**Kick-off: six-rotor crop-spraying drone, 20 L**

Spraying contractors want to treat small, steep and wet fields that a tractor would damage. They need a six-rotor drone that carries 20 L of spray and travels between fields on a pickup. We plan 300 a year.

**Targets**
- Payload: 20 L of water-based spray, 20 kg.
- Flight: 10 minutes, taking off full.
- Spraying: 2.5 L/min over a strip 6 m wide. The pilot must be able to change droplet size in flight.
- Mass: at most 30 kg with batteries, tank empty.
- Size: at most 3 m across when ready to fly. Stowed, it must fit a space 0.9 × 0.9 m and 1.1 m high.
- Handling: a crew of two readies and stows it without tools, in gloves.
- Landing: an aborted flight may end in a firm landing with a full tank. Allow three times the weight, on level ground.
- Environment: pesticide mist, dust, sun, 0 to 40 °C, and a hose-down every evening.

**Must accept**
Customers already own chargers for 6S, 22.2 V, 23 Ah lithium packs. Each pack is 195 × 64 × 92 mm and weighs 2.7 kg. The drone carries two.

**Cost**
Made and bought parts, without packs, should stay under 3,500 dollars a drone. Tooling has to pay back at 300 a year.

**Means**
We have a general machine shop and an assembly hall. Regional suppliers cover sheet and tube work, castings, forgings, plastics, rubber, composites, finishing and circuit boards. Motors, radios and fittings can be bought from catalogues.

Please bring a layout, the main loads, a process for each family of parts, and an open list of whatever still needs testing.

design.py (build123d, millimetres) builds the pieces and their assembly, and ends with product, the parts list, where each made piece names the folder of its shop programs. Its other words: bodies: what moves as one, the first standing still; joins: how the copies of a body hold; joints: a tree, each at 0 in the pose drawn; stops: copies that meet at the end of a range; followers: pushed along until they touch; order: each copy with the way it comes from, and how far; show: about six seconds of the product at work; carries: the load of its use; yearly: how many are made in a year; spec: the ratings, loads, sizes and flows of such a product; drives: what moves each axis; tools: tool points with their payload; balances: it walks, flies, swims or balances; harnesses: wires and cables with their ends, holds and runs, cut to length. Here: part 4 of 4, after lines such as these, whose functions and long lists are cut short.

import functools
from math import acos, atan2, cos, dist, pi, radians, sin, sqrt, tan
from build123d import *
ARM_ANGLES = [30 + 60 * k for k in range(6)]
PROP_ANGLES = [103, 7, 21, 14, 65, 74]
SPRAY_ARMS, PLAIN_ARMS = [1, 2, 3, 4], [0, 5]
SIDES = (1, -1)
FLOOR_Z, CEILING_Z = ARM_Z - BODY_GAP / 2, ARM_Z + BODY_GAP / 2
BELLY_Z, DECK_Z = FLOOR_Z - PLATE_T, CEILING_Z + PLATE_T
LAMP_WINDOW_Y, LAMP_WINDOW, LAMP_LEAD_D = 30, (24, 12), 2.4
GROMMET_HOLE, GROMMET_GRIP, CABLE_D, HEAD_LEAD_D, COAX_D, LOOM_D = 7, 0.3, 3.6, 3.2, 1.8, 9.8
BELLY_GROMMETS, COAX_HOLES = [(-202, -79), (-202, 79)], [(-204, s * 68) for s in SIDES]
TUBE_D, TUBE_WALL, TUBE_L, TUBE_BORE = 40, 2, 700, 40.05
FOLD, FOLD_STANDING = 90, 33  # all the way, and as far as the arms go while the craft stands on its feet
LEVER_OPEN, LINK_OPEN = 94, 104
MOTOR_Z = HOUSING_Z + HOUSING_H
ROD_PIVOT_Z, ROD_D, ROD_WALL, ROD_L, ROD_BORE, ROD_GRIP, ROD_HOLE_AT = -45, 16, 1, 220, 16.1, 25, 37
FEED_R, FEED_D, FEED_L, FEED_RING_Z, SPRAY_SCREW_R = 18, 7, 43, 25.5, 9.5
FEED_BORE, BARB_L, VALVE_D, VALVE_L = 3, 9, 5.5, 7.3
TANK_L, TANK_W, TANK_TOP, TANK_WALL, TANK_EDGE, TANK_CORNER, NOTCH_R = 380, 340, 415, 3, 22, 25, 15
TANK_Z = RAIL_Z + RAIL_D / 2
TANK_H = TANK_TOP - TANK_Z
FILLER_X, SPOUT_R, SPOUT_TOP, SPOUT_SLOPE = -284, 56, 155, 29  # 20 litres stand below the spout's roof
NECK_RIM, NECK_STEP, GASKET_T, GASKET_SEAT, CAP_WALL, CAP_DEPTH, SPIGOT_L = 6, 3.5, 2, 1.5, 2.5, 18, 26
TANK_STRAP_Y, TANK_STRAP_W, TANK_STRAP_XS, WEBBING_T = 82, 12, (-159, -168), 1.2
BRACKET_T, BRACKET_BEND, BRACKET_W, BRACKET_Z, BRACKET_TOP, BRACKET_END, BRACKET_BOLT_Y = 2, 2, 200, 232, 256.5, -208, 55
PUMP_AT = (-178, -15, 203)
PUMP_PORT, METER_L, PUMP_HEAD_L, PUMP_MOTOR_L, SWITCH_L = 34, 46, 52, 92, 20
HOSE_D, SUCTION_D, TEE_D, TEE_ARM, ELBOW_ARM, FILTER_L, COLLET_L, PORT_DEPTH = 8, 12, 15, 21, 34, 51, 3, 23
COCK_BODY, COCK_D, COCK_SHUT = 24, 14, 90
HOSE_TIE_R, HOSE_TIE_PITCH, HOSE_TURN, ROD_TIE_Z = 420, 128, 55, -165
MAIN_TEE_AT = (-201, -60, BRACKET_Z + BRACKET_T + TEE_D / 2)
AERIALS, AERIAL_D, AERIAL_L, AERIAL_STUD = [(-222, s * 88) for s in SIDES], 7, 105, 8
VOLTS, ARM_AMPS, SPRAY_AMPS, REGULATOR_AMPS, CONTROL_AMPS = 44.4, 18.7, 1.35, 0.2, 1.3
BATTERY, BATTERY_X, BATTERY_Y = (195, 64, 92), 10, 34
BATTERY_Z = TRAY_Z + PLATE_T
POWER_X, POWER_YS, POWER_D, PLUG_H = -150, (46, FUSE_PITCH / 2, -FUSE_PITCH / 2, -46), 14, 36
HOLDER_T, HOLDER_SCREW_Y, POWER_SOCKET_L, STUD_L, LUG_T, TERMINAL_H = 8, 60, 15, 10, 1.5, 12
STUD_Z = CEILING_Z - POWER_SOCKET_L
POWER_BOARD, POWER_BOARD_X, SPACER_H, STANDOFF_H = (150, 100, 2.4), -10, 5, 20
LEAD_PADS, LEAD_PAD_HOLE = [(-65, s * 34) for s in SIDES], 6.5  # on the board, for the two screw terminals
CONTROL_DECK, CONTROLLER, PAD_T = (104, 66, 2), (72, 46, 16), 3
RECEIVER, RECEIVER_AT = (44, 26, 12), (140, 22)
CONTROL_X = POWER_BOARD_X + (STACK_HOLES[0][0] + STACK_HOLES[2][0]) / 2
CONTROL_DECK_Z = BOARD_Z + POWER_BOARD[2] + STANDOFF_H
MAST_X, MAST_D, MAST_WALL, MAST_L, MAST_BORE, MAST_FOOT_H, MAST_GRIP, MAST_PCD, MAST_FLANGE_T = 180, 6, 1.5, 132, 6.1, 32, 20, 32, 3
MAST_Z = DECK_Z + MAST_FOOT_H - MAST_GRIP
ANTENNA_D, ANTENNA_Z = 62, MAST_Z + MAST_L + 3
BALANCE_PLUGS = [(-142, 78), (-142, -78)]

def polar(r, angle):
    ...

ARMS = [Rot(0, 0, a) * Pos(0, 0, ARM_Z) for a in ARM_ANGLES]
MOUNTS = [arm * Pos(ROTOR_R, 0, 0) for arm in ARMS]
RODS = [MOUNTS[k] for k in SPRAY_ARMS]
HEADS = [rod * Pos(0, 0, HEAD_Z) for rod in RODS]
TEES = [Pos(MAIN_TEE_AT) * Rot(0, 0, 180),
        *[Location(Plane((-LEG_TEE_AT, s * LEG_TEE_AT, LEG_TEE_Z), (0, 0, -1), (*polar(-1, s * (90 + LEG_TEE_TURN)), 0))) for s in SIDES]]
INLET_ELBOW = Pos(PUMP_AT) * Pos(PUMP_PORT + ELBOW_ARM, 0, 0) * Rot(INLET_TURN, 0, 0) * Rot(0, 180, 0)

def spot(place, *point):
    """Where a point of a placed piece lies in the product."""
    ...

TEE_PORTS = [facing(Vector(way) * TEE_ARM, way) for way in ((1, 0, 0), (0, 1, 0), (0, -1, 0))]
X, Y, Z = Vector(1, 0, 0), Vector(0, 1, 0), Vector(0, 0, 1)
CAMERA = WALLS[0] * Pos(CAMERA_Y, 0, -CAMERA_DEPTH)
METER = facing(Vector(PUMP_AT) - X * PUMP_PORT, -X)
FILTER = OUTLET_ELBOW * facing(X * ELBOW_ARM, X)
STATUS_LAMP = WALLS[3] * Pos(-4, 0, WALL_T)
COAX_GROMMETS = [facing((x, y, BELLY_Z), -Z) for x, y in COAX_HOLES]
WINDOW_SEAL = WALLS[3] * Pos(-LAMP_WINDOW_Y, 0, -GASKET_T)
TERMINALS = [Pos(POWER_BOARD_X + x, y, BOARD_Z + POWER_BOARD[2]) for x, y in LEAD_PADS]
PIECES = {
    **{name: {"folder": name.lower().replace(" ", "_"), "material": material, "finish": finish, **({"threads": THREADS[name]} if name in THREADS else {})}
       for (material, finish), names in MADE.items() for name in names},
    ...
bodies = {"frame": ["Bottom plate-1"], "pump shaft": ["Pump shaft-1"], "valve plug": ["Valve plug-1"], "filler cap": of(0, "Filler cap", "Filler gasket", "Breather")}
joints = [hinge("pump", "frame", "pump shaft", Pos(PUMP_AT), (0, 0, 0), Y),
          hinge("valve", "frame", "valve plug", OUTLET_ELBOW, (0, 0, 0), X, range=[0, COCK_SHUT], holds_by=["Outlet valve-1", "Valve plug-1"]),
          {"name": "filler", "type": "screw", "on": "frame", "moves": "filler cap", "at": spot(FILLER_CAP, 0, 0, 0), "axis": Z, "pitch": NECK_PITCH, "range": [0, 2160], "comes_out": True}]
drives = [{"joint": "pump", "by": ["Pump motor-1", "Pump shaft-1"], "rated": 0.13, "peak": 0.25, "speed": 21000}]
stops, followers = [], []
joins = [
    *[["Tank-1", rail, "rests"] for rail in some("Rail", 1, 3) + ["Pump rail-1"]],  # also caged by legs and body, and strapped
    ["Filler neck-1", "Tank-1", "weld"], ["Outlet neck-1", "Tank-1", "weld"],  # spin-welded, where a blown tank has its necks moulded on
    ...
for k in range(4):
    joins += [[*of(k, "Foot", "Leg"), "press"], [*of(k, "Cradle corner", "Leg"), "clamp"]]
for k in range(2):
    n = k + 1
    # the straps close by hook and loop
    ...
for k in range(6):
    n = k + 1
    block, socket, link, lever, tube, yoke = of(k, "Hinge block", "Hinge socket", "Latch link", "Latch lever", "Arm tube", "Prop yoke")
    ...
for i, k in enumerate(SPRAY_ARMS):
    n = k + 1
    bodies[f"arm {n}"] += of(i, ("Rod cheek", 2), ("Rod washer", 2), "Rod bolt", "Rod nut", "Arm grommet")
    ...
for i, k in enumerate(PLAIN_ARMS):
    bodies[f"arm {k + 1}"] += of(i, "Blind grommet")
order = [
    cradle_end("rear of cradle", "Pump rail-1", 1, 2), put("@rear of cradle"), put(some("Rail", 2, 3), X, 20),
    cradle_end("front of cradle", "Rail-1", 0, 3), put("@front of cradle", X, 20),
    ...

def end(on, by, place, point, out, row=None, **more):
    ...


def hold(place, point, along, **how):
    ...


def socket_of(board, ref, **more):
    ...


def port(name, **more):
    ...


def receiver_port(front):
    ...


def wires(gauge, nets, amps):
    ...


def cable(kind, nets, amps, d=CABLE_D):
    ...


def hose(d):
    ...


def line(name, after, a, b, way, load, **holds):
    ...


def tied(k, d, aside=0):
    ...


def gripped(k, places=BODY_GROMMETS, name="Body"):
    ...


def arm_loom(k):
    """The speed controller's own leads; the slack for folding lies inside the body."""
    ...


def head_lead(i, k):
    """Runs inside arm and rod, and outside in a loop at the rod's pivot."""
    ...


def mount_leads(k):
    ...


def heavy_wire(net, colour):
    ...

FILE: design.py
def battery_lead(k):
    y, colour, net = POWER_YS[k], ("Red", "Black")[k % 2], ("VBAT", "LINK", "LINK", "GND")[k]
    plug = f"{colour} plug-{k // 2 + 1}"
    return line(f"Battery lead {k + 1}", plug, end(f"Battery-{k // 2 + 1}", "lead", PACK_END, (2, y, -2), Z - X), end(plug, "lead", Pos(), (POWER_X, y, DECK_Z + PLUG_H), Z),
                [123], heavy_wire(net, colour))

def main_lead(k):
    """Crimped on the bench and bolted at both ends; the hatch opens to the board's screws."""
    socket, y, net, colour = (("Power socket-1", POWER_YS[0], "VBAT", "Red"), ("Power pin-2", POWER_YS[-1], "GND", "Black"))[k]
    way = Vector(POWER_BOARD_X + LEAD_PADS[k][0] - POWER_X, LEAD_PADS[k][1] - y)
    return line(f"Main lead {k + 1}", "Main fuse-1", end(socket, "ring M6", Pos(), (POWER_X, y, STUD_Z), way, -Z),
                end(f"Power terminal-{k + 1}", "ring M6", TERMINALS[k], (0, 0, TERMINAL_H), -way, Z, after="@deck"), [56], heavy_wire(net, colour))


def aerial_lead(k):
    """From the receiver along the control deck, down through the floor and past the tank."""
    top = Pos(CONTROL_X, CONTROL_DECK[1] / 2 - 1 - 2 * k, CONTROL_DECK_Z + CONTROL_DECK[2] + COAX_D / 2)
    return line(f"Aerial lead {k + 1}", "Tee tie-2", end("Receiver-1", "U.FL", Pos(*RECEIVER_AT, FLOOR_Z), (-14, SIDES[k] * 4 + 5, RECEIVER[2]), Z, exit=-X),
                end(f"Aerial-{k + 1}", "lead", Pos(*AERIALS[k], BRACKET_Z), (0, 0, BRACKET_T + AERIAL_STUD), Z), [100, "front", 72, "rear", 120 + 15 * k, "tie", 85, "belly", 117, "strap", 76],
                {"cables": [{"kind": "coax RG178", "d": COAX_D, "from": "a", "to": "b"}]}, tie=tied(7 - k, COAX_D, 4 * SIDES[k]), belly=gripped(k, COAX_GROMMETS, "Coax"),
                strap=on_strap(k, COAX_D, 4.5, 50),
                **{name: hold(top, (x, 0, 0), X, by="tape", on="Control deck-1") for name, x in (("front", 35), ("rear", -35))})


def coupler(k, out, mates):
    """One half of a sealed plug pair under the belly, where body and cradle part; the meter's has three pins and the pump's four."""
    return {"by": f"M8 {3 + k}", "at": (*BELLY_GROMMETS[k], BELLY_Z - 55), "out": out, "mates": mates}


def tee_port(tee, k):
    return end(f"Tee collet-{3 * tee + k + 1}", "fitting", TEES[tee] * TEE_PORTS[k], (0, 0, COLLET_L), Z)


def arm_hose(i, k):
    """Tied under the arm, then beside it to clear the folded rod; slack at both hinges."""
    ties = {f"t{j + 1}": hold(ARMS[k], (HOSE_TIE_R + j * HOSE_TIE_PITCH, *polar((TUBE_D + HOSE_D) / 2, HOSE_TURN * bool(j) - 90)), X, tie=f"Arm tube-{k + 1}") for j in range(4)}
    span = HOSE_TIE_PITCH + 0.2
    return line(f"Arm hose {k + 1}", "Hatch screw-4", tee_port(1 + i // 2, 1 + i % 2), end(f"Feed pipe-{i + 1}", "fitting", HEADS[i], (0, FEED_R, FEED_L - BARB_L), Z),
                [320 if k % 3 == 1 else 235, "t1", span + 3, "t2", span, "t3", span, "t4", 236, "rod", 131], hose(HOSE_D), **ties,
                rod=hold(RODS[i], (0, (ROD_D + HOSE_D) / 2, ROD_TIE_Z), -Z, tie=f"Rod-{i + 1}"))


def on_strap(k, d=CABLE_D, aside=0, height=36):
    return hold(Pos(), (-(TANK_L + d) / 2 - WEBBING_T, SIDES[k] * (TANK_STRAP_Y + aside), TANK_Z + height), -Z, by="tape", on=f"Tank strap-{k + 1}")


THREADED = {"fitted_in_place": True}
METER_CORES, PUMP_CORES = cable("3x0.14 cable", "+5V PULSES GND", 0.02), cable("3x0.25 cable", "PUMP GND FLOW", SPRAY_AMPS)
PACK_AMPS = round(6 * ARM_AMPS + 5 * SPRAY_AMPS + REGULATOR_AMPS)
PACK_END = Pos(BATTERY_X - BATTERY[0] / 2, 0, BATTERY_Z + BATTERY[2])
harnesses = [
    *[arm_loom(k) for k in range(6)],
    *[head_lead(i, k) for i, k in enumerate(SPRAY_ARMS)],
    *[lead for k in range(6) for lead in mount_leads(k)],
    *[battery_lead(k) for k in range(4)],
    *[lead(k) for lead in (main_lead, aerial_lead) for k in range(2)],
    *[line(f"Balance lead {n}", f"Balance plug-{n}", end(f"Battery-{n}", "lead", PACK_END, (0, s * (BATTERY_Y + 21), -12), -X, Y), end(f"Balance plug-{n}", "lead", Pos(x, y, DECK_Z), (8, 0, 3), X, Y),
           [115], wires(24, "GND " + " ".join(f"CELL{cell + 1}" for cell in range(6)), 0.1)) for n, s, (x, y) in zip((1, 2), SIDES, BALANCE_PLUGS)],
    line("Signal lead", "Flight controller-1", port("outputs"), socket_of("Power", "J5"), [44], wires(28, "ROTOR1 ROTOR2 ROTOR3 ROTOR4 ROTOR5 ROTOR6 FLOW DISCS GND GND", 0.05)),
    line("Regulator lead", "Flight controller-1", socket_of("Power", "J6"), socket_of("Regulator", "J1"), [62], wires(24, "VREG GND", REGULATOR_AMPS)),
    line("Control supply", "Flight controller-1", socket_of("Regulator", "J2"), port("power"), [105], wires(26, "+5V +5V SENSE GND GND", CONTROL_AMPS / 2)),
    line("Receiver lead", "Flight controller-1", port("radio"), receiver_port(-1), [90], wires(28, "+5V STICKS TELEMETRY GND", 0.5)),
    line("Camera lead", "@front wall", receiver_port(1), end("Camera-1", "lead", CAMERA, (0, 0, 0), -Z, X), [75], wires(28, "+5V GND VIDEO GND", 0.2)),
    line("Status lamp lead", "Status lamp-1", port("lamp", **THREADED), end("Status lamp-1", "lead", STATUS_LAMP, (-13, 0, 5), -X, Y), [135, (-90, 0, 455), "tie", 60, "wall", 18],
         wires(28, "+5V TX RX GND", 0.1), tie=tied(8, LAMP_LEAD_D), wall=hold(WINDOW_SEAL, (0, 0, GASKET_T / 2), Z, by="Window seal-1")),
    line("Antenna cable", "Antenna-1", port("antenna", **THREADED), end("Antenna-1", "lead", Pos(MAST_X, 0, ANTENNA_Z), (0, 20, 0), -Z), [102, "tie", 85, "deck", 78, "low", 30, "high", 55],
         cable("4x0.08 screened cable", "+5V CANH CANL GND", 0.1), tie=tied(9, CABLE_D), deck=gripped(0),
         **{name: hold(Pos(MAST_X, 0, MAST_Z), (0, (MAST_D + CABLE_D) / 2, z), Z, tie="Mast-1") for name, z in (("low", 55), ("high", 85))}),
    line("Meter cable", "Tee tie-2", port("meter", **THREADED), coupler(0, Z, "Meter lead.a"), [115, "tie", 90, "belly", 26], METER_CORES, tie=tied(6, CABLE_D), belly=gripped(1)),
    line("Meter lead", "Tee tie-2", coupler(0, -Z, "Meter cable.b"), end("Flow meter-1", "lead", Pos(PUMP_AT), (-PUMP_PORT - 14, 0, 12), Z), [46, "strap", 120], METER_CORES, strap=on_strap(1)),
    line("Pump cable", "Tee tie-2", socket_of("Power", "J7", **THREADED), coupler(1, Z, "Pump lead.a"), [62, "tie", 90, "belly", 26], PUMP_CORES, tie=tied(7, CABLE_D), belly=gripped(2)),
    line("Pump lead", "Tee tie-2", coupler(1, -Z, "Pump cable.b"), end("Pump motor-1", "lead", Pos(PUMP_AT), (-10, PUMP_HEAD_L / 2 + PUMP_MOTOR_L, 0), Y),
         [46, "strap", 125, (-204, 120, 240)], PUMP_CORES, strap=on_strap(0)),
    line("Suction hose", "Filter-1", end("Filter-1", "fitting", FILTER, (0, 0, FILTER_L - PORT_DEPTH), Z), end("Elbow-1", "fitting", INLET_ELBOW, (0, 0, ELBOW_ARM - PORT_DEPTH), Z), [315], hose(SUCTION_D)),
    line("Delivery hose", "Filter-1", end("Meter collet-1", "fitting", METER, (0, 0, METER_L + COLLET_L), Z), tee_port(0, 0), [148], hose(HOSE_D)),
    line("Left riser", "Tee tie-2", tee_port(0, 2), tee_port(1, 0), [278, *[(MAIN_TEE_AT[0], y, MAIN_TEE_AT[2]) for y in (0, 40, 80)], (-185, 135, 262), (-158, 152, 305)], hose(HOSE_D)),
    line("Right riser", "Tee tie-2", tee_port(0, 1), tee_port(2, 0), [150], hose(HOSE_D)),
    *[arm_hose(i, k) for i, k in enumerate(SPRAY_ARMS)],
]


# ---------------------------------------------------------------- product
def running(turns, stowed=False):
    """Rotors, discs and pump after so many turns of a rotor; stowed, each yoke stands across its arm."""
    rotors = {f"rotor {k + 1}": -(-1) ** k * 360 * turns + stowed * ((ARM_ANGLES[k] + 90 - PROP_ANGLES[k]) % 360) for k in range(6)}
    return {**rotors, **{f"disc {k + 1}": 720 * turns for k in SPRAY_ARMS}, "pump": 540 * turns}


def all_six(joint, angle):
    return {joint.format(k + 1): angle for k in range(6)}


def stow(share):
    return {**all_six("blade {}a", 86 * share), **all_six("blade {}b", -86 * share), **{f"rod {k + 1}": FOLD * share for k in SPRAY_ARMS}}


THRUST, LIQUID_KG = 130, 20  # newtons from each rotor at 3,400 rpm and 5 N m (a loaded hover takes 72, at 2,500 rpm and 2.8 N m); the load
product = {
    "name": "Six-rotor crop-spraying drone, 20 L",
    "yearly": 300,
    "pieces": PIECES,
    "bodies": bodies,
    "joins": joins,
    "joints": joints,
    "stops": stops,
    "followers": followers,
    "drives": drives,
    "tools": [{"on": "Tank-1", "at": [0, 0, TANK_Z + TANK_H / 2], "payload_kg": LIQUID_KG}],
    "balances": True,
    "order": order,
    "harnesses": harnesses,
    "carries": [{"on": ["Tank-1"], "newtons": 9.8 * LIQUID_KG}],
    "show": [{"light": True, "seconds": 0.3}, {"move": running(1), "seconds": 0.8}, {"move": running(7), "seconds": 2.5, "steady": True},
             {"move": running(8, True), "seconds": 0.8}, {"move": {**stow(1), **all_six("lever {}", LEVER_OPEN)}, "seconds": 0.8},
             {"move": all_six("link {}", LINK_OPEN), "seconds": 0.4}, {"move": all_six("fold {}", FOLD_STANDING), "seconds": 1.2}],
    "spec": {
        "grams": 24000,
        "volts": VOLTS, "watts": 5300, "run_hours": 0.17,
        "loads": [{"on": f"Motor base-{k + 1}", "newtons": THRUST, "way": Z, "at": spot(MOUNTS[k], 0, 0, MOTOR_Z)} for k in range(6)],
        "flows": [{"of": "water", "bar": 0.03, "in": [FILLER_X, 0, TANK_Z + SPOUT_TOP], "out": spot(FILTER, 0, 0, FILTER_L - 4), "bore": 7,
                   "open": {"valve": 0}, "shut": {"valve": COCK_SHUT}}],
    },
}
